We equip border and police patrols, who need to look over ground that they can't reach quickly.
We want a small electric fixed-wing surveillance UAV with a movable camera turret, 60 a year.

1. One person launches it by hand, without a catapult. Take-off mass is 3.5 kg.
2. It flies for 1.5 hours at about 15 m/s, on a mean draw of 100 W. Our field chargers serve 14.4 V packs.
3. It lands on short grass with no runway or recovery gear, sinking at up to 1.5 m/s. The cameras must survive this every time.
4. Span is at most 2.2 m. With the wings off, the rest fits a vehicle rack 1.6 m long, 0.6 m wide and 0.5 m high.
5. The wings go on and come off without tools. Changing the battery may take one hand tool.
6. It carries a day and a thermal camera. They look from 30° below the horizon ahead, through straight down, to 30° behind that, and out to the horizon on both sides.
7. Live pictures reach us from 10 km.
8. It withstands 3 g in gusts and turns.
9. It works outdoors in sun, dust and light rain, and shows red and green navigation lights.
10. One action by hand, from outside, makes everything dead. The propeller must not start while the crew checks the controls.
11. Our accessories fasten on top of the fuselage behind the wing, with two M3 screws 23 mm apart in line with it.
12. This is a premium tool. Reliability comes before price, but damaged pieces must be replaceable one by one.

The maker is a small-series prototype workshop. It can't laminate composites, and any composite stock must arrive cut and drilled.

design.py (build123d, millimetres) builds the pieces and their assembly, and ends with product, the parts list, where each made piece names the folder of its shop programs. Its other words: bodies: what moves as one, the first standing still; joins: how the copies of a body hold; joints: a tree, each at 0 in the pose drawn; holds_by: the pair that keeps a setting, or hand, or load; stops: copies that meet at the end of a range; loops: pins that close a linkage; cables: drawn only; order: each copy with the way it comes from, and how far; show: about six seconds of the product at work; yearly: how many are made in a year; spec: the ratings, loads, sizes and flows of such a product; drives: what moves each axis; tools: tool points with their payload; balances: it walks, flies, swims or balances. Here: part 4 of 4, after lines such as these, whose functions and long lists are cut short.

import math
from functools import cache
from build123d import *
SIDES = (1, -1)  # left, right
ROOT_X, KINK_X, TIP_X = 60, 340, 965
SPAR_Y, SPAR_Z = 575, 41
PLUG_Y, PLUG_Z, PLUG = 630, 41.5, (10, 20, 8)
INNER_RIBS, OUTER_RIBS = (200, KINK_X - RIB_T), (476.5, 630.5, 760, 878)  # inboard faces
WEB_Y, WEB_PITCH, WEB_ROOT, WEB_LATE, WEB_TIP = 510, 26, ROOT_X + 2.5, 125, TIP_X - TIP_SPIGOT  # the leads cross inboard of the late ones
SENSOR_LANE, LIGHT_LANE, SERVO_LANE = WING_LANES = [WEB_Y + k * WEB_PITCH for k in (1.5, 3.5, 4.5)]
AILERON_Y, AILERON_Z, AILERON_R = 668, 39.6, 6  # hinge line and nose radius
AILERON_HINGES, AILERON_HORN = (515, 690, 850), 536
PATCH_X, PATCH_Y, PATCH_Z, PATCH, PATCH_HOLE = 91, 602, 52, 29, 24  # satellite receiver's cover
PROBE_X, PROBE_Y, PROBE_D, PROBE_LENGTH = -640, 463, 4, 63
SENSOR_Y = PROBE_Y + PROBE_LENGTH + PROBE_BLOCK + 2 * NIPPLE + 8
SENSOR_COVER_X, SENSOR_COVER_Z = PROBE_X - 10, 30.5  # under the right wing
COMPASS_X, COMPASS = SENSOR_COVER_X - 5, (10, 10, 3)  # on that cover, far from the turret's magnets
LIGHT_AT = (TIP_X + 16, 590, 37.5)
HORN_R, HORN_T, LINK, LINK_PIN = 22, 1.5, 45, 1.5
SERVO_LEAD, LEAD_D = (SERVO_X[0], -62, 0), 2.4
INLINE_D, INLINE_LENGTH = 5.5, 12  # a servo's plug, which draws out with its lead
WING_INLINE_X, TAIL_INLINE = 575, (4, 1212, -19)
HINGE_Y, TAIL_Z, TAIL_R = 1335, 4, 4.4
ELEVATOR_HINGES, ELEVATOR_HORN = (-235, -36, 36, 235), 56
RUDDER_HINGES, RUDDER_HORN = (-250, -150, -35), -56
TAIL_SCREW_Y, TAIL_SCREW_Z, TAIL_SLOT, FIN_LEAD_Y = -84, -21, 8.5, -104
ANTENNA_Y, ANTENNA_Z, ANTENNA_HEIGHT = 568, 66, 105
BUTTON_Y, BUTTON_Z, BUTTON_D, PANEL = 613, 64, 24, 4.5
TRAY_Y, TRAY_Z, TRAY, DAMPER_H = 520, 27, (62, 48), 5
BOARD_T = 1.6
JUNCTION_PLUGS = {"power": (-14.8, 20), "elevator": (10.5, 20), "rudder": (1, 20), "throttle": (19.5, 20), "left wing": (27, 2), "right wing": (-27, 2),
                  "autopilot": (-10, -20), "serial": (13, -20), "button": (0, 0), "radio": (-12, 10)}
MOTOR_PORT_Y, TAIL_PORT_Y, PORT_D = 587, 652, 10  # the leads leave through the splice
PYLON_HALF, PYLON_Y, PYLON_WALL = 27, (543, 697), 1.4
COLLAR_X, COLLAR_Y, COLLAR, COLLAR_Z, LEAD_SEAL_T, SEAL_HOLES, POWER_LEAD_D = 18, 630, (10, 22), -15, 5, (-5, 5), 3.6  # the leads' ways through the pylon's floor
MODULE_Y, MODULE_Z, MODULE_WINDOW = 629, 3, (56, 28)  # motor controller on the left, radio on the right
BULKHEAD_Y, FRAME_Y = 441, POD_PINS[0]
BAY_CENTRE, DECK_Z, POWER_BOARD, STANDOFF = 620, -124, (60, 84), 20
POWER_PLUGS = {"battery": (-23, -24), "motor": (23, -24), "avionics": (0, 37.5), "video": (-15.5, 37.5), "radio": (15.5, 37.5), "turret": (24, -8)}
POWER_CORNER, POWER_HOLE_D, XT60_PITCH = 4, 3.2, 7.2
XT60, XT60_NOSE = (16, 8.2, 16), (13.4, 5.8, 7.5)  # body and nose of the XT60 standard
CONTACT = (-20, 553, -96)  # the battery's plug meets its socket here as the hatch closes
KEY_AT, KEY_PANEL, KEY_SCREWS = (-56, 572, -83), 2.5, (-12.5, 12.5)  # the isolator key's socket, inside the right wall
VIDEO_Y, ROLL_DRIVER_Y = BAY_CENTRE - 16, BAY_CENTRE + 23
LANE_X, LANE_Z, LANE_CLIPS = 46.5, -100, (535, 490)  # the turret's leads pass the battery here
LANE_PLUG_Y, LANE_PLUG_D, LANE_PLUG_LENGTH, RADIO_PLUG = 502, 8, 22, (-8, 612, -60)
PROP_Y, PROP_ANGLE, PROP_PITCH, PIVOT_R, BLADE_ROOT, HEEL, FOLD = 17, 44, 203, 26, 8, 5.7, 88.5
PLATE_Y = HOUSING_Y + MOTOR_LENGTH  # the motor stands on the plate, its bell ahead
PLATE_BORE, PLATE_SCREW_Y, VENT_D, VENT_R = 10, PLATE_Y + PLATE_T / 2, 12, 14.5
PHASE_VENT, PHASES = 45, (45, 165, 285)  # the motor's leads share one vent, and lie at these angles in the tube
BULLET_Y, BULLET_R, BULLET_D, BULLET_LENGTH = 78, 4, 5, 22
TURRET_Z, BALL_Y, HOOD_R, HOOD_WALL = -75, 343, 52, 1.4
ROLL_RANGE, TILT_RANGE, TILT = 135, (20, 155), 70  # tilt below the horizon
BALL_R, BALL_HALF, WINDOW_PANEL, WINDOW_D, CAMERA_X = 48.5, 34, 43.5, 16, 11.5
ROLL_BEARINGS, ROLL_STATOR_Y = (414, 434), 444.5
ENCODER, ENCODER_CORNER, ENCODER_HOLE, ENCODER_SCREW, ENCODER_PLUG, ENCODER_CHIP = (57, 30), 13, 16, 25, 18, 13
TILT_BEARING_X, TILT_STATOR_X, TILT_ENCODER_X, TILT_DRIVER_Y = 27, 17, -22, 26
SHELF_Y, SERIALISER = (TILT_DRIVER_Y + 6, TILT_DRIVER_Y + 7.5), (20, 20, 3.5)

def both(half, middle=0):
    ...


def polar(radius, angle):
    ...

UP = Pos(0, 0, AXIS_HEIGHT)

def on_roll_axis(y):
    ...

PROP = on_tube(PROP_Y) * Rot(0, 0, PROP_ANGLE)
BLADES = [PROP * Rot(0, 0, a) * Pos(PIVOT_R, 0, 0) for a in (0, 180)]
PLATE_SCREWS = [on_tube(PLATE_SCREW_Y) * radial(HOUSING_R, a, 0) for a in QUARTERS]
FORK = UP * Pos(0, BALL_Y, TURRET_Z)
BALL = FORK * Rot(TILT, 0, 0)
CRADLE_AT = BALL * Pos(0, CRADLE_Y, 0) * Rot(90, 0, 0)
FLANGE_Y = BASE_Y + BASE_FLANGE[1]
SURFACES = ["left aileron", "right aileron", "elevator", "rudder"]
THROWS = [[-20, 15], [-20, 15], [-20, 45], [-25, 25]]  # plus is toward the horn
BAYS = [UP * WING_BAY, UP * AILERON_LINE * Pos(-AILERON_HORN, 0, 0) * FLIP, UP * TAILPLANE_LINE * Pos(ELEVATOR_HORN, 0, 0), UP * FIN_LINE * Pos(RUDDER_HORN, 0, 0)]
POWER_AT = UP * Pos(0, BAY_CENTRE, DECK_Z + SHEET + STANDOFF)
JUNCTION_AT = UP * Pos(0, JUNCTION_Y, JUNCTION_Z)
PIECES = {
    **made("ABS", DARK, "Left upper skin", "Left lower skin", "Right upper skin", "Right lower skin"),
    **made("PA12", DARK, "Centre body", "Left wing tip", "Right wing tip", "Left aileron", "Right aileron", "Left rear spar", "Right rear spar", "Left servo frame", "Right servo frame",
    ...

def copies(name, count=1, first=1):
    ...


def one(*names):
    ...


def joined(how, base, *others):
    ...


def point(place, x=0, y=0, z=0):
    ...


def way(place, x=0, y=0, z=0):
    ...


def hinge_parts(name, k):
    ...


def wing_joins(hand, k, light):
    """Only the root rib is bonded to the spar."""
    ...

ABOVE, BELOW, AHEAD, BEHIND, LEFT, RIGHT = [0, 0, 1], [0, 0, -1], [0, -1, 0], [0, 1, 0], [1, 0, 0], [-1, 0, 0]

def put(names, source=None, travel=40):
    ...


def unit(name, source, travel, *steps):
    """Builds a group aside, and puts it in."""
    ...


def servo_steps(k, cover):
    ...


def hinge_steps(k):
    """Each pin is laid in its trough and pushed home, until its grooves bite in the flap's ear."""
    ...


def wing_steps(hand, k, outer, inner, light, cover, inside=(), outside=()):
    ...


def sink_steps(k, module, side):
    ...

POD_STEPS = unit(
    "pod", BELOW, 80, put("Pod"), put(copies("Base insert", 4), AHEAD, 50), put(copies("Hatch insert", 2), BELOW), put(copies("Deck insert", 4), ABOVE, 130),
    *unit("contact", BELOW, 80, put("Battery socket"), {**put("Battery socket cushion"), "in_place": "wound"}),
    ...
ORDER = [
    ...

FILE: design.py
    *unit("rear saddle", BELOW, 40, put("Rear saddle"), put([*copies("Saddle insert", 2, 3), "Tube pin-2"], ABOVE), put(copies("Clamp insert", 4, 5), BELOW)),
    put(copies("Saddle screw", 4), ABOVE, 60),
    *unit("fuselage", BELOW, 40, put("Nose tube"), put("Splice sleeve", BEHIND, 140), put("Tail boom", BEHIND, 140), put("Tube grommet-1", LEFT), put("Tube grommet-2", ABOVE)),
    *unit("pylon", BELOW, 70, put("Pylon"), put(copies("Lead seal", 2), ABOVE, 60)), put(copies("Clamp screw", 8), BELOW, 70), *sink_steps(1, "Motor controller", LEFT), *sink_steps(2, "Radio", RIGHT),
    put("Boom mount", ABOVE), put(copies("Boom insert", 2), ABOVE), put(copies("Boom screw", 2), ABOVE),
    put("Motor housing", AHEAD, 60), put(copies("Motor plug", 3), AHEAD, 80),
    *unit("motor", AHEAD, 50, put("Motor plate"), put("Plate grommet", AHEAD), put(["Motor stator", "Motor rotor"], AHEAD), put(copies("Motor screw", 4), BEHIND)),
    *(put(f"Plate screw-{k}", way(place, z=1)) for k, place in enumerate(PLATE_SCREWS, 1)), put("Tail socket", BEHIND, 60), put("Tail pin", BELOW),
    *unit("tailplane", BEHIND, 150, put("Tailplane"), *hinge_steps(3), *(put([f"Tailplane cap-{k}", f"Elevator cap-{k}"], side) for k, side in enumerate((LEFT, RIGHT), 1)), *servo_steps(3, "Servo cover-2")),
    *unit("fin", ABOVE, 70, put("Fin"), put(["Fin insert", "Fin spar"], BELOW, 100), *hinge_steps(4), put(["Fin cap", "Rudder cap"], ABOVE), *servo_steps(4, "Servo cover-3")),
    put("Tail screw", BELOW, 60), put(copies("Servo plug", 2, 3), BELOW), put("Keel grommet", BELOW),
    put(copies("Tray damper", 4), ABOVE, 50), put(["Avionics tray", "Lid gasket"], ABOVE, 50), put(["Autopilot", "Junction board"], ABOVE, 50), put(copies("Junction screw", 4), ABOVE, 50),
    *unit("lid", ABOVE, 40, put("Lid"), put("Antenna socket", BELOW), put("Antenna nut", ABOVE), put("Arming button", ABOVE), put("Button nut", BELOW)),
    put(copies("Lid screw", 4), ABOVE), put("Antenna", ABOVE),
    *POD_STEPS, put(copies("Locking pin", 2), LEFT, 100), put("Wing joiner", LEFT, 330),
    *wing_steps("Left", 1, LEFT, RIGHT, "Red light", "Servo cover-1", outside=unit("receiver", ABOVE, 30, put("Receiver cover"), put("Satellite receiver", BELOW))),
    *wing_steps("Right", 2, RIGHT, LEFT, "Green light", "Mirrored servo cover",
                inside=unit("probe", ABOVE, 40, put("Probe socket"), put("Airspeed probe", BEHIND, 80), put(copies("Probe hose", 2), BEHIND), put("Airspeed sensor", BEHIND)),
                outside=unit("compass", BELOW, 30, put("Sensor cover"), put("Compass", ABOVE))),
    put(copies("Wing thumb screw", 2), BELOW),
    put("Propeller hub", AHEAD), put("Shaft nut", AHEAD), put("Hub set screw", way(PROP, y=1)),
    *(step for k, place in enumerate(BLADES, 1) for step in (put(f"Propeller blade-{k}", way(place, x=1)), put(f"Pivot bolt-{k}", way(place, y=1)),
                                                               put(f"Pivot spacer-{k}", way(place, y=-1)), put(f"Pivot nut-{k}", way(place, y=-1)))),
    put("Spinner", AHEAD), put("Spinner screw", AHEAD), put("Isolator key", RIGHT),
]


# ---------------------------------------------------------------- Harness

def run(*points, body="airframe", frame=UP):
    return [(body, Vector(point(frame, *p))) for p in points]


def cable(d, colour, stations):
    """A lead through its stations; at each it heads midway between the stretches before and after."""
    ways = [(b - a).normalized() for (_, a), (_, b) in zip(stations, stations[1:])]
    gaps = [(b - a).length for (_, a), (_, b) in zip(stations, stations[1:])]
    heads = [ways[0], *((u * h + v * g).normalized() for u, v, g, h in zip(ways, ways[1:], gaps, gaps[1:])), ways[-1]]
    return {"d": d, "finish": f"{colour} rubber", "through": [[body, list(at), [round(v, 3) for v in head]] for (body, at), head in zip(stations, heads)]}


def from_junction(plug):
    x, y = JUNCTION_PLUGS[plug]
    return run((x, y, BOARD_T), (x, y, BOARD_T + 6), frame=JUNCTION_AT)


def from_power(plug, pole=0):
    x, y = POWER_PLUGS[plug]
    return run((x, y + pole * XT60_PITCH / 2, BOARD_T), (x, y + pole * XT60_PITCH / 2, BOARD_T + (18 if pole else 6)), frame=POWER_AT)


def round_axis(radius, angle, y):
    x, z = polar(radius, angle)
    return Vector(x, y, z)


def motor_phase(angle, dy, dz):
    """From the controller through the grommet, where it lies dy, dz off the middle. Its coils in the nose tube let the plug be drawn out of the housing."""
    y, plug_end = MOTOR_PORT_Y + dy, BULLET_Y + BULLET_LENGTH
    coils = [round_axis(8.5, angle + 90 * k, 480 - 15 * k) for k in range(21)]
    straight = [[round_axis(BULLET_R, angle, at) for at in ys] for ys in ((560, 520), (plug_end + 40, plug_end), (BULLET_Y, BULLET_Y - 2))]
    vent = [round_axis(r, PHASE_VENT, at) + round_axis(1.8, angle, 0) for r, at in ((7, 66.5), (VENT_R - 1, PLATE_Y + 2.5), (VENT_R - 0.5, PLATE_Y - 8))]
    return [cable(3, "black", run((22 - dy, MODULE_Y - 26, 2 * dz), (22 - dy, y + 10, dz), (13, y, dz), (8, y, dz), (-dy, y - 10, dz), *straight[0], *coils, *straight[1])),
            cable(3, "black", run(*straight[2], *vent))]


def tail_leads(plug, s, *end):
    """Both halves have a loop in the socket's keel, so that their plug comes out of its hatch."""
    u, (x, plug_y, z) = JUNCTION_PLUGS[plug][0], TAIL_INLINE
    port = [(s * 1.5, y, z) for y, z in ((TAIL_PORT_Y, 20), (TAIL_PORT_Y, 8.5), (TAIL_PORT_Y + 9, 0), (TAIL_PORT_Y + 14, 0))]
    boom = [(x, 700, 0), (x, 720, 0), (x, 1180, 0), (x, 1200, -2), (x, 1216, -7), (8, 1232, -9), (12, 1252, -9), (12, 1260, -16), (12, 1252, -23), (12, 1230, -21),
            (12, 1206, -12), (8, 1198, -15), (x, 1206, z), (x, plug_y, z)]
    loop = [(x, plug_y + INLINE_LENGTH, z), (x, 1228, z), (8, 1244, -24), (8, 1262, -25), (8, 1270, -17), (8, 1262, -10), (8, 1246, -12), (x, 1236, -8)]
    boom, loop = ([(s * a, b, c) for a, b, c in stations] for stations in (boom, loop))
    return [cable(LEAD_D, "orange", from_junction(plug) + run((u, 642.5, 49), (0.7 * u + s, TAIL_PORT_Y, 39), *port, *boom)), cable(LEAD_D, "orange", run(*loop, *end))]

def wing_leads(s, plug):
    root = ROOT_X + PLUG[0]

    def along(start, lane):
        return [(s * x, y, PLUG_Z) for x, y in ((root, start), (root + 8, start), (WEB_LATE - 5, lane), (WEB_LATE + 15, lane), (OUTER_RIBS[0], lane))]

    lead_x, lead_y = AILERON_HORN - SERVO_LEAD[0], AILERON_Y + SERVO_LEAD[1]
    x, y, z = LIGHT_AT
    over = [(495, 43), (512, 47.5), (525, 48.3), (570, 48.3), (582, 47.5)]  # the servo's frame
    return [cable(2.4, "black", from_junction(plug) + run((s * 31, 620, 47), (s * 39, 627, 44.5), (s * 47, PLUG_Y, PLUG_Z), (s * (ROOT_X - PLUG[0]), PLUG_Y, PLUG_Z))),
            cable(LEAD_D, "orange", run(*along(PLUG_Y + 4, SERVO_LANE), *((s * at, SERVO_LANE, high) for at, high in over), (s * 594, 624, 46), (s * 601, 614.5, 42.5), (s * 592, lead_y, AILERON_Z),
                                        (s * (WING_INLINE_X + INLINE_LENGTH), lead_y, AILERON_Z))),
            cable(LEAD_D, "orange", run((s * WING_INLINE_X, lead_y, AILERON_Z), (s * lead_x, lead_y, AILERON_Z))),
            cable(1.4, "red", run(*along(PLUG_Y - 6, LIGHT_LANE), *((s * at, LIGHT_LANE, high) for at, high in (*over, (620, PLUG_Z), (640, PLUG_Z), (900, PLUG_Z))),
                                  (s * WEB_TIP, y + 5, z + 1), (s * (x - 9), y, z), (s * (x - 4), y, z)))]


def by_lane(d, colour, side, dz, deck, turret):
    """A lead from the deck through the ring frame and a clip to its plug beside the battery, and its other half on to the turret."""
    rear, front = ([(side * LANE_X, y, LANE_Z + dz) for y in ys] for ys in ((FRAME_Y + 8, LANE_CLIPS[0], LANE_PLUG_Y + LANE_PLUG_LENGTH), (LANE_PLUG_Y, LANE_CLIPS[1], 480)))
    return [cable(d, colour, run(*deck, *rear)), cable(d, colour, run(*front) + turret)]


def into_ball(lay, *end):
    """Twists in the roll shaft, runs along the right fork arm and through the tilt shaft, and has a slack loop in the ball."""
    z = TURRET_Z + lay
    fork = [(0, 72, 0), (0, 63, 0), (-8, 56, 3), (-28, 48, 13), (-41.5, 25, 14.5), (-46.5, 12, 7), (-45.5, 2.5, 1), (-39, 0, 0), (-30, 0, 0), (-13, 0, -0.5)]
    return (run((-41, 469.5, lay - 92), (-27, 469.5, lay - 80), (-7, 471, z), (0, 464, z), (0, 460, z))
            + run(*((x, y, high + lay) for x, y, high in fork), (-7 - lay, 0, 3.5), (-5 - lay, 0, 10), body="fork", frame=FORK)
            + run((-4 - lay, 14, 8), (-3 - lay, 16, 18), *end, body="ball", frame=BALL))


def through_floor(side, k):
    return [(side * COLLAR_X, COLLAR_Y + SEAL_HOLES[k], z) for z in (-30, COLLAR_Z - LEAD_SEAL_T - 2, COLLAR_Z)]


def at_contact(pole, *heights):
    return [(CONTACT[0] + pole * XT60_PITCH / 2, CONTACT[1], CONTACT[2] + z) for z in heights]


def at_key(pole):
    x, y, z = KEY_AT
    return [(x + XT60[2] - XT60_NOSE[2] + u, y + pole * XT60_PITCH / 2, z + v) for u, v in ((0, 0), (1, 0), (12, 11))]


RADIO_X, RADIO_TOP = 3.5 - PYLON_HALF, MODULE_Z + 12
ENCODER_Y, ENCODER_Z = FLANGE_Y + STANDOFF + BOARD_T, TURRET_Z - ENCODER_PLUG
SERIALISER_EDGE = (-SERIALISER[0] / 2, SHELF_Y[1] + SERIALISER[2] / 2)
CABLES = [
    # Battery to its plug on the hatch; from the socket, plus by way of the key and minus straight to the power board
    *(cable(POWER_LEAD_D, colour, run(*at_contact(pole, XT60_NOSE[2] - XT60[2], -10), *((CONTACT[0] + pole * XT60_PITCH / 2, y, z) for y, z in ((546, -118), (540.5, -119.5)))))
      for pole, colour in ((1, "red"), (-1, "black"))),
    cable(POWER_LEAD_D, "red", run(*at_contact(1, XT60[2], 24), (-26, 560.7, -60), *at_key(-1)[::-1])),
    cable(POWER_LEAD_D, "red", run(*at_key(1), (-29.5, 584, -61), (-23, 592.4, -72)) + from_power("battery", -1)[::-1]),
    cable(POWER_LEAD_D, "black", run(*at_contact(-1, XT60[2], 34), (-20, 576, -44), (-23, 599.6, -66)) + from_power("battery", 1)[::-1]),
    # The leads to pod and lid have slack, so that each comes far enough away to draw its plugs
    *(cable(POWER_LEAD_D, colour, from_power("motor", pole) + run(*((20.6 + 2 * pole, y, z) for y, z in ((613, -69), (666, -68), (679, -55), (666, -42), (648, -42))), *through_floor(1, k),
                                                                  (COLLAR_X + 1, COLLAR_Y + SEAL_HOLES[k], MODULE_Z - 13)))
      for k, (pole, colour) in enumerate(((-1, "red"), (1, "black")))),
    *(lead for angle, lay in zip(PHASES, ((-1, 1.6), (1.8, 0), (-1, -1.6))) for lead in motor_phase(angle, *lay)),
    cable(POWER_LEAD_D, "red", from_power("avionics") + run((0, 670, -81), (-2, 692, -79), (-8, 705, -64), (-14, 692, -50), (-COLLAR_X, 650, -44), *through_floor(-1, 1), (-16, 639, 0), (-16, 651, 16),
                                                            (-16, 656, 30), (-16, 654.5, 42), (-15, 643.5, 50)) + from_junction("power")[::-1]),
    cable(1.6, "white", from_junction("throttle") + run((19.5, 640.5, 47), (19.5, 648, 39), (20, 648, MODULE_Z + 13))),
    *(cable(2.8, "grey", from_junction(plug) + run((x, 588, 50), (x, SPAR_Y, 55), (x, 556, 46), (x, 545, 42), (x, TRAY_Y + 19.5, 42))) for plug, x in (("autopilot", -10), ("serial", 13))),
    cable(1.6, "red", from_junction("button") + run((3, 608, 45), (11, 602, 45.5), (19, 609, 46), (19, 621, 47), (12, 629, 50), (3, 628, 52.5), (0, 622, 53), (0, BUTTON_Y + 6, 53))),
    # The radio: data from the junction board, its antenna, and power and pictures from the pod by one plug
    cable(2, "grey", from_junction("radio") + run((-9, 629, 47), (-8, 650, 48), (-12, 662, 36), (-20, 660, 26), (RADIO_X, 651, 21), (RADIO_X, 649, RADIO_TOP))),
    cable(1.8, "black", run((RADIO_X + 1, 644, RADIO_TOP), (-21, 645, 28), (-23, 644, 42), (-24, 634, 51), (-22, 610, 55), (-10, 594, 57), (-1, 585, 57), (0, ANTENNA_Y + 10, 57))),
    cable(POWER_LEAD_D, "blue", run(Vector(RADIO_PLUG) + (0, LANE_PLUG_LENGTH, 0), (-8, 645, -60), (-12, 690, -92), (-24, 708, -80), (-29, 696, -60), (-25, 660, -50), (-20, 636, -45), *through_floor(-1, 0),
                                    (-15, 623.5, -4), (-15.5, 619, 6), (RADIO_X + 3.5, 616, 11))),
    cable(2.4, "blue", run((-19, VIDEO_Y + 10, -116), (-27, VIDEO_Y + 10, -116), (-39, 612, -104), (-38, 608, -76), (-28, 606, -54), (-15, 602, -54), (-9, 607, -58.5), Vector(RADIO_PLUG) + (-1, 0, 1))),
    cable(1.8, "red", from_power("radio") + run((11, 648, -84), (-4, 612, -79), (-7, 600, -69), (-7, 606, -61.5), Vector(RADIO_PLUG) + (1, 0, -1))),
    cable(1.8, "red", from_power("video") + run((-24, 652, -87), (-35, 640, -98), (-33, 630, -113), (-24, 621, -116), (-19, VIDEO_Y + 16, -116))),
    cable(2.4, "red", from_power("turret") + run((28, 618, -83), (37, 632, -92), (36, 642, -111), (24, 644, -119), (13, 644, -119))),
    cable(1.4, "grey", run((0, VIDEO_Y + 19, -119), (0, ROLL_DRIVER_Y - 13, -119))),
    *by_lane(2, "black", 1, 1.3, [(13, 638, -119), (23, 637, -118), (41, 616, -107)], run((41, 469.5, -91), (27, 468, -79), (17.5, 461, TURRET_Z), (17.5, ROLL_STATOR_Y + 11.6, TURRET_Z))),
    *by_lane(2, "grey", 1, -1.3, [(13, 634, -119), (22, 633, -119), (39, 614, -112)], run((40, 469.5, -99), (28, 469.5, -96), (7, 470.5, ENCODER_Z), (0, ENCODER_Y + 3, ENCODER_Z), (0, ENCODER_Y, ENCODER_Z))),
    *tail_leads("elevator", 1, (2, 1231, -2), (4.5, 1238, 4), (7.5, 1251, 4), (10, 1265, 4), (19, HINGE_Y + SERVO_LEAD[1], 4), (ELEVATOR_HORN + SERVO_LEAD[0], HINGE_Y + SERVO_LEAD[1], 4)),
    *tail_leads("rudder", -1, (-1, 1231.5, 1), (0, HINGE_Y + FIN_LEAD_Y, 15), (0, 1240, 55), (0, 1246, 95), (0, 1260, 109), (0, HINGE_Y + SERVO_LEAD[1], 98),
                (0, HINGE_Y + SERVO_LEAD[1], -RUDDER_HORN - SERVO_LEAD[0])),
    *wing_leads(1, "left wing"), *wing_leads(-1, "right wing"),
    cable(1.6, "grey", run((ROOT_X + PLUG[0], PLUG_Y, 43), (80, PLUG_Y, 44), (PATCH_X - 1, 622, 47), (PATCH_X, PATCH_Y + 11, 48))),
    cable(1.6, "grey", run((-ROOT_X - PLUG[0], PLUG_Y, 44), (-80, 629, 45), (-95, 605, 51), (-100, SPAR_Y, 53), (-115, 552, 46), (-145, SENSOR_LANE, 42), (-160, SENSOR_LANE, 42),
                           (PROBE_X + 50, SENSOR_LANE, 42), (PROBE_X + 30, SENSOR_LANE, 42), (PROBE_X + 8, SENSOR_Y, 40))),
    # The airspeed sensor's supply and bus run on to the compass, with a loop that lets its cover come away
    cable(1.6, "grey", run(*((PROBE_X - u, SENSOR_Y + v, z) for u, v, z in ((8, -5, 40), (20, -5, 41), (42, -6, 41), (49, 1, 41), (42, 8, 41), (30, 3, 42), (19, 0, 40.5))),
                           (COMPASS_X, SENSOR_Y, SENSOR_COVER_Z + COMPASS[2]))),
    # The turret's two leads: the coaxial one from the video processor to the serialiser, and power and commands from driver to driver
    *by_lane(1.2, "black", -1, 0.8, [(-19, VIDEO_Y, -116), (-28, VIDEO_Y - 1, -115), (-43, 589, -107)],
             into_ball(0.8, (-9, 21, 24), (-17, 27, 18), (-18.5, 32, 6), (-15, SERIALISER_EDGE[1], 0.5), (*SERIALISER_EDGE, 0))),
    *by_lane(1.8, "red", -1, -0.8, [(-13, 636, -119), (-26, 635, -120), (-42, 618, -116), (-45, 590, -108)],
             into_ball(-0.8, (-2, 22.5, 25), (-2, TILT_DRIVER_Y + 3, 18), (-2, TILT_DRIVER_Y + 3, 13))),
    cable(1.4, "black", run((8, TILT_DRIVER_Y, -6), (8, 20, -6), (10, 14, -5), (TILT_STATOR_X - 2.5, 11.5, -4), body="ball", frame=BALL)),
    cable(1.4, "grey", run((-9, TILT_DRIVER_Y, -10), (-9, 20, -12), (-11, 6, -17), (-15, 1, -18), (TILT_ENCODER_X + BOARD_T, 0, -18), body="ball", frame=BALL)),
    *(cable(1.4, "blue", run((-s * 8, -25, s * 10.5), (-s * 8, -22, s * 19), (-6, 0, s * 30), (-15, 22, s * 27), (-18, 33, s * 14), (-15, SERIALISER_EDGE[1], s * 6.5), (*SERIALISER_EDGE, s * 5),
                             body="ball", frame=BALL)) for s in SIDES),
]

FLAP_CAPS = {"elevator": copies("Elevator cap", 2), "rudder": one("Rudder cap")}

product = {
    "name": "Fixed-wing surveillance UAV",
    "yearly": 60,
    "pieces": PIECES,
    "bodies": {
        "airframe": ["Centre body-1"],
        "propeller": [*one("Motor rotor", "Propeller hub", "Hub set screw", "Shaft nut", "Spinner", "Spinner screw"), *copies("Pivot bolt", 2), *copies("Pivot spacer", 2), *copies("Pivot nut", 2)],
        **{f"blade {k}": [f"Propeller blade-{k}"] for k in (1, 2)},
        **{name: one(name.capitalize(), f"Horn-{k}", *hinge_parts("pin", k), *FLAP_CAPS.get(name, ())) for k, name in enumerate(SURFACES, 1)},
        **{f"{name} servo": [f"Servo arm-{k}"] for k, name in enumerate(SURFACES, 1)},
        **{f"{name} pushrod": [f"Pushrod-{k}", *(copy for part in ("Clevis", "Clevis pin", "Clevis lock nut") for copy in copies(part, 2, 2 * k - 1))] for k, name in enumerate(SURFACES, 1)},
        "fork": [*one("Roll shaft", "Rotor sleeve", "Roll rotor", "Circlip", "Roll magnet", "Roll ring", "Stop screw", "Stop nut", "Turret hood", "Seal lip", "Tilt shaft", "Tilt rotor", "Tilt magnet"),
                 *copies("Roll bearing inner ring", 2), *copies("Tilt bearing inner ring", 2), *copies("Ring screw", 4), *copies("Fork arm", 2), *copies("Fork screw", 4),
                 *copies("Fork set screw", 2), *copies("Hood screw", 6), *copies("Lip rivet", 2)],
        "ball": [*one("Left ball half", "Right ball half", "Tilt stator", "Encoder board-2", "Turret driver-2", "Video serialiser", "Camera cradle", "Day camera", "Thermal camera", "Day window", "Thermal window"),
                 *copies("Tilt bearing outer ring", 2), *copies("Tilt encoder screw", 2), *copies("Shell screw", 3), *copies("Camera screw", 4), *copies("Counterweight", 2)],
    },
    "joins": [
        # Every "press" of an insert is a knurled brass insert, set hot; screws and plain nuts in metal take threadlocker
        # "glue" is epoxy on the structure, but peelable tape under covers, modules, dampers, gaskets and pad (thermal tape on heat sinks and deck)
        *joined("press", "Centre body", *copies("Lid insert", 4)), *joined("snap", "Centre body", "Lid"),
        *joined("glue", "Centre body", "Lid gasket", *copies("Wing socket cushion", 2), *copies("Tray damper", 4)),
        *([f"Wing socket-{k}", f"Wing socket cushion-{k}", "glue"] for k in (1, 2)),
        *joined("glue", "Avionics tray", "Autopilot", *copies("Tray damper", 4)),
        *joined("press", "Front saddle", *copies("Saddle insert", 2), *copies("Clamp insert", 4)), *joined("press", "Rear saddle", *copies("Saddle insert", 2, 3), *copies("Clamp insert", 4, 5)),
        # The clamp screws squeeze the nose tube between the saddles and the pylon; that clamp is two pieces, so only its pins stand here
        *joined("glue", "Front saddle", "Tube pin-1"), *joined("glue", "Rear saddle", "Tube pin-2"), *joined("glue", "Pylon", *copies("Lead seal", 2)),
        *joined("glue", "Heat sink-1", "Motor controller"), *joined("glue", "Heat sink-2", "Radio"), *joined("press", "Motor plate", "Plate grommet"),
        *joined("glue", "Splice sleeve", "Nose tube", "Tail boom"), *joined("glue", "Nose tube", "Motor housing"), *joined("glue", "Tail boom", "Tail socket", "Boom mount"),
        *joined("press", "Boom mount", *copies("Boom insert", 2)), *joined("glue", "Tail socket", "Tail pin"), *joined("snap", "Tail socket", "Keel grommet"),
        *wing_joins("Left", 1, "Red light"), *wing_joins("Right", 2, "Green light"),
        *joined("glue", "Receiver cover", "Left upper skin", "Satellite receiver"), *joined("glue", "Probe socket", "Right lower skin", "Airspeed probe"),
        *joined("glue", "Right lower skin", "Sensor cover"), *joined("glue", "Sensor cover", "Compass"), *joined("glue", "Outer rib B-2", "Probe socket", "Airspeed sensor"),
        *(join for hose in copies("Probe hose", 2) for join in joined("press", hose, "Airspeed probe", "Airspeed sensor")),
        *joined("glue", "Tailplane", *copies("Tailplane cap", 2), *hinge_parts("bush", 3), "Servo cover-2"), *joined("glue", "Fin", "Fin spar", "Fin cap", *hinge_parts("bush", 4), "Servo cover-3"),
        *joined("press", "Fin", "Fin insert"), *(join for name, caps in FLAP_CAPS.items() for join in joined("glue", name.capitalize(), *caps)),
        *(join for k, name in enumerate(SURFACES, 1) for join in joined("press", name.capitalize(), *hinge_parts("pin", k))),
        *joined("glue", "Left servo frame", "Servo cover-1"), *joined("glue", "Right servo frame", "Mirrored servo cover"),
        *([f"Horn-{k}", *one(name.capitalize()), "glue"] for k, name in enumerate(SURFACES, 1)), *([f"Clevis pin-{k}", f"Clevis-{k}", "press"] for k in range(1, 9)),
        *joined("press", "Pod", *copies("Base insert", 4), *copies("Deck insert", 4), *copies("Hatch insert", 2)),
        *joined("snap", "Pylon", *copies("Locking pin", 2)),  # the pin's own sprung ball gives way, not the pylon
        *joined("tie", "Battery", "Battery strap"),  # closed by hook and loop, round the hatch's rails too
        *joined("glue", "Battery hatch", "Battery plug"), *joined("glue", "Battery socket cushion", "Battery socket"), *joined("glue", "Pod", "Battery socket cushion", "Pod gasket"),
        *joined("press", "Key socket", "Isolator key"),  # held by its sprung contacts
        *joined("glue", "Battery hatch", "Belly pad", "Hatch gasket"), *joined("glue", "Equipment deck", "Video processor", "Turret driver-1"),
        # The turret's bearings, motors and magnets sit in a retaining compound that lets go when warmed; a dab of silicone stills the cradle in its grooves
        *joined("glue", "Turret base", "Roll stator", *copies("Roll bearing outer ring", 2)), *joined("glue", "Roll shaft", *copies("Roll bearing inner ring", 2)),
        *joined("glue", "Roll shaft", "Rotor sleeve", "Roll magnet"), *joined("glue", "Rotor sleeve", "Roll rotor"), *joined("stake", "Seal lip", *copies("Lip rivet", 2)),
        *joined("glue", "Tilt shaft", *copies("Tilt bearing inner ring", 2)), *joined("glue", "Tilt shaft", "Tilt rotor", "Tilt magnet"),
        *joined("glue", "Left ball half", "Tilt stator", "Tilt bearing outer ring-1", "Turret driver-2", "Camera cradle", "Day window"), *joined("glue", "Right ball half", "Tilt bearing outer ring-2", "Thermal window"),
        *joined("glue", "Left ball half", "Video serialiser", *copies("Counterweight", 2)),  # the module is taped on its shelf, and the pins are set in epoxy
    ],
    "joints": [
        {"name": "propeller", "type": "hinge", "on": "airframe", "moves": "propeller", "at": point(PROP), "axis": AHEAD},
        *({"name": f"blade {k} fold", "type": "hinge", "on": "propeller", "moves": f"blade {k}", "at": point(place), "axis": way(place, y=-1), "range": [0, FOLD], "holds_by": "load"} for k, place in enumerate(BLADES, 1)),
        {"name": "turret roll", "type": "hinge", "on": "airframe", "moves": "fork", "at": point(on_roll_axis(ROLL_BEARINGS[0])), "axis": BEHIND, "range": both(ROLL_RANGE)},
        {"name": "turret tilt", "type": "hinge", "on": "fork", "moves": "ball", "at": point(FORK), "axis": LEFT, "range": [a - TILT for a in TILT_RANGE]},
        *({"name": name, "type": "hinge", "on": "airframe", "moves": name, "at": point(bay), "axis": way(bay, x=1), "range": throw} for name, bay, throw in zip(SURFACES, BAYS, THROWS)),
        *({"name": f"{name} servo", "type": "hinge", "on": "airframe", "moves": f"{name} servo", "at": point(bay, y=-LINK), "axis": way(bay, x=1)} for name, bay in zip(SURFACES, BAYS)),
        *({"name": f"{name} pushrod", "type": "hinge", "on": f"{name} servo", "moves": f"{name} pushrod", "at": point(bay, 0, -LINK, HORN_R), "axis": way(bay, x=1)} for name, bay in zip(SURFACES, BAYS)),
    ],
    "loops": [{"between": [f"{name} pushrod", name], "at": point(bay, z=HORN_R), "axis": way(bay, x=1)} for name, bay in zip(SURFACES, BAYS)],
    # Spin opens the blades and the airstream folds them. The turret's hard stops lie just beyond the ranges that its drivers keep.
    "stops": [{"joint": f"blade {k} fold", "at": at, "between": one(f"Propeller blade-{k}", stop)} for k in (1, 2) for at, stop in ((0, "Propeller hub"), (FOLD, "Motor housing"))],
    "drives": [
        {"joint": "propeller", "by": one("Motor stator", "Motor rotor"), "rated": 0.45, "peak": 0.74, "speed": 42000},  # 580 KV at 27 and 45 A; 7,000 rpm
        {"joint": "turret roll", "by": one("Roll stator", "Roll rotor"), "rated": 0.1, "peak": 0.15, "speed": 120},
        {"joint": "turret tilt", "by": one("Tilt rotor", "Tilt stator"), "rated": 0.04, "peak": 0.08, "speed": 120},
        *({"joint": name, "by": [f"Servo case-{k}", f"Servo arm-{k}"], "rated": 0.3, "peak": 0.7, "speed": 400} for k, name in enumerate(SURFACES, 1)),
    ],
    "tools": [{"on": "Day camera-1", "at": point(CRADLE_AT, CAMERA_X, 0, 22), "payload_kg": 0}],  # the two cameras are the whole payload and are counted as pieces
    # Rails, all from the 14.4 V battery through the hatch's contact, the isolator key and the power board, each behind a fuse of its own:
    #   14.4 V 7 A in cruise and 45 A for the seconds of launch, 60 A fuse: XT60 leads to the motor controller; three phases through the nose tube and bullet plugs to the motor.
    #   14.4 V 5 A at most, 7 A fuse: roll driver (roll motor, roll encoder), and on from it through both shafts, with the commands, to the tilt driver (tilt motor, tilt encoder).
    #   6 V 5 A for 4 A at peak, 4 A fuse ahead of it: junction board, then wing plugs and boom to the four servos, each with its pulse from the autopilot.
    #   5 V 3 A for 0.5 A, 2 A fuse ahead of it: junction board to autopilot, satellite receiver, airspeed sensor, compass, tip lights and the button's lamp.
    #   9 V 3 A for 1.3 A, 3 A fuse ahead of it: radio and video processor, whose coaxial lead feeds serialiser and cameras.
    # Pictures: both cameras, serialiser, coaxial lead, video processor, radio.
    # Battery and motor leads are single cores; each of the others is drawn as one sheath for all its cores (servos 3, encoders 6, wings 7)
    # Leads end on their sockets, and their plugs on boards and modules aren't drawn
    # The key on the pod's right side pulls out by hand and makes everything dead. The arming button gates the throttle and leaves the servos alive; it counts only if pressed after power-up.
    # The aircraft glides in and is flared onto its belly pad, with a sink of 1.5 m/s at most.
    "cables": CABLES,
    "order": ORDER,
    "show": [
        {"move": {"propeller": 360, "left aileron": -20, "right aileron": 15, "rudder": 20, "turret tilt": -45}, "seconds": 1.5},
        {"move": {"propeller": 1080, "left aileron": 15, "right aileron": -20, "rudder": -20, "elevator": -15, "turret roll": -70}, "seconds": 1.5, "steady": True},
        {"move": {"propeller": 1800, "left aileron": 0, "right aileron": 0, "rudder": 0, "elevator": 10, "turret roll": 70, "turret tilt": 40}, "seconds": 1.5, "steady": True},
        {"move": {"propeller": 2160, "elevator": 20, "turret roll": ROLL_RANGE, "turret tilt": 85, "blade 1 fold": 85, "blade 2 fold": 85}, "seconds": 1.5},
    ],
    "balances": True,
    "spec": {"grams": 3500, "volts": 14.4, "watts": 100, "run_hours": 1.5, "use": "outdoor"},
}
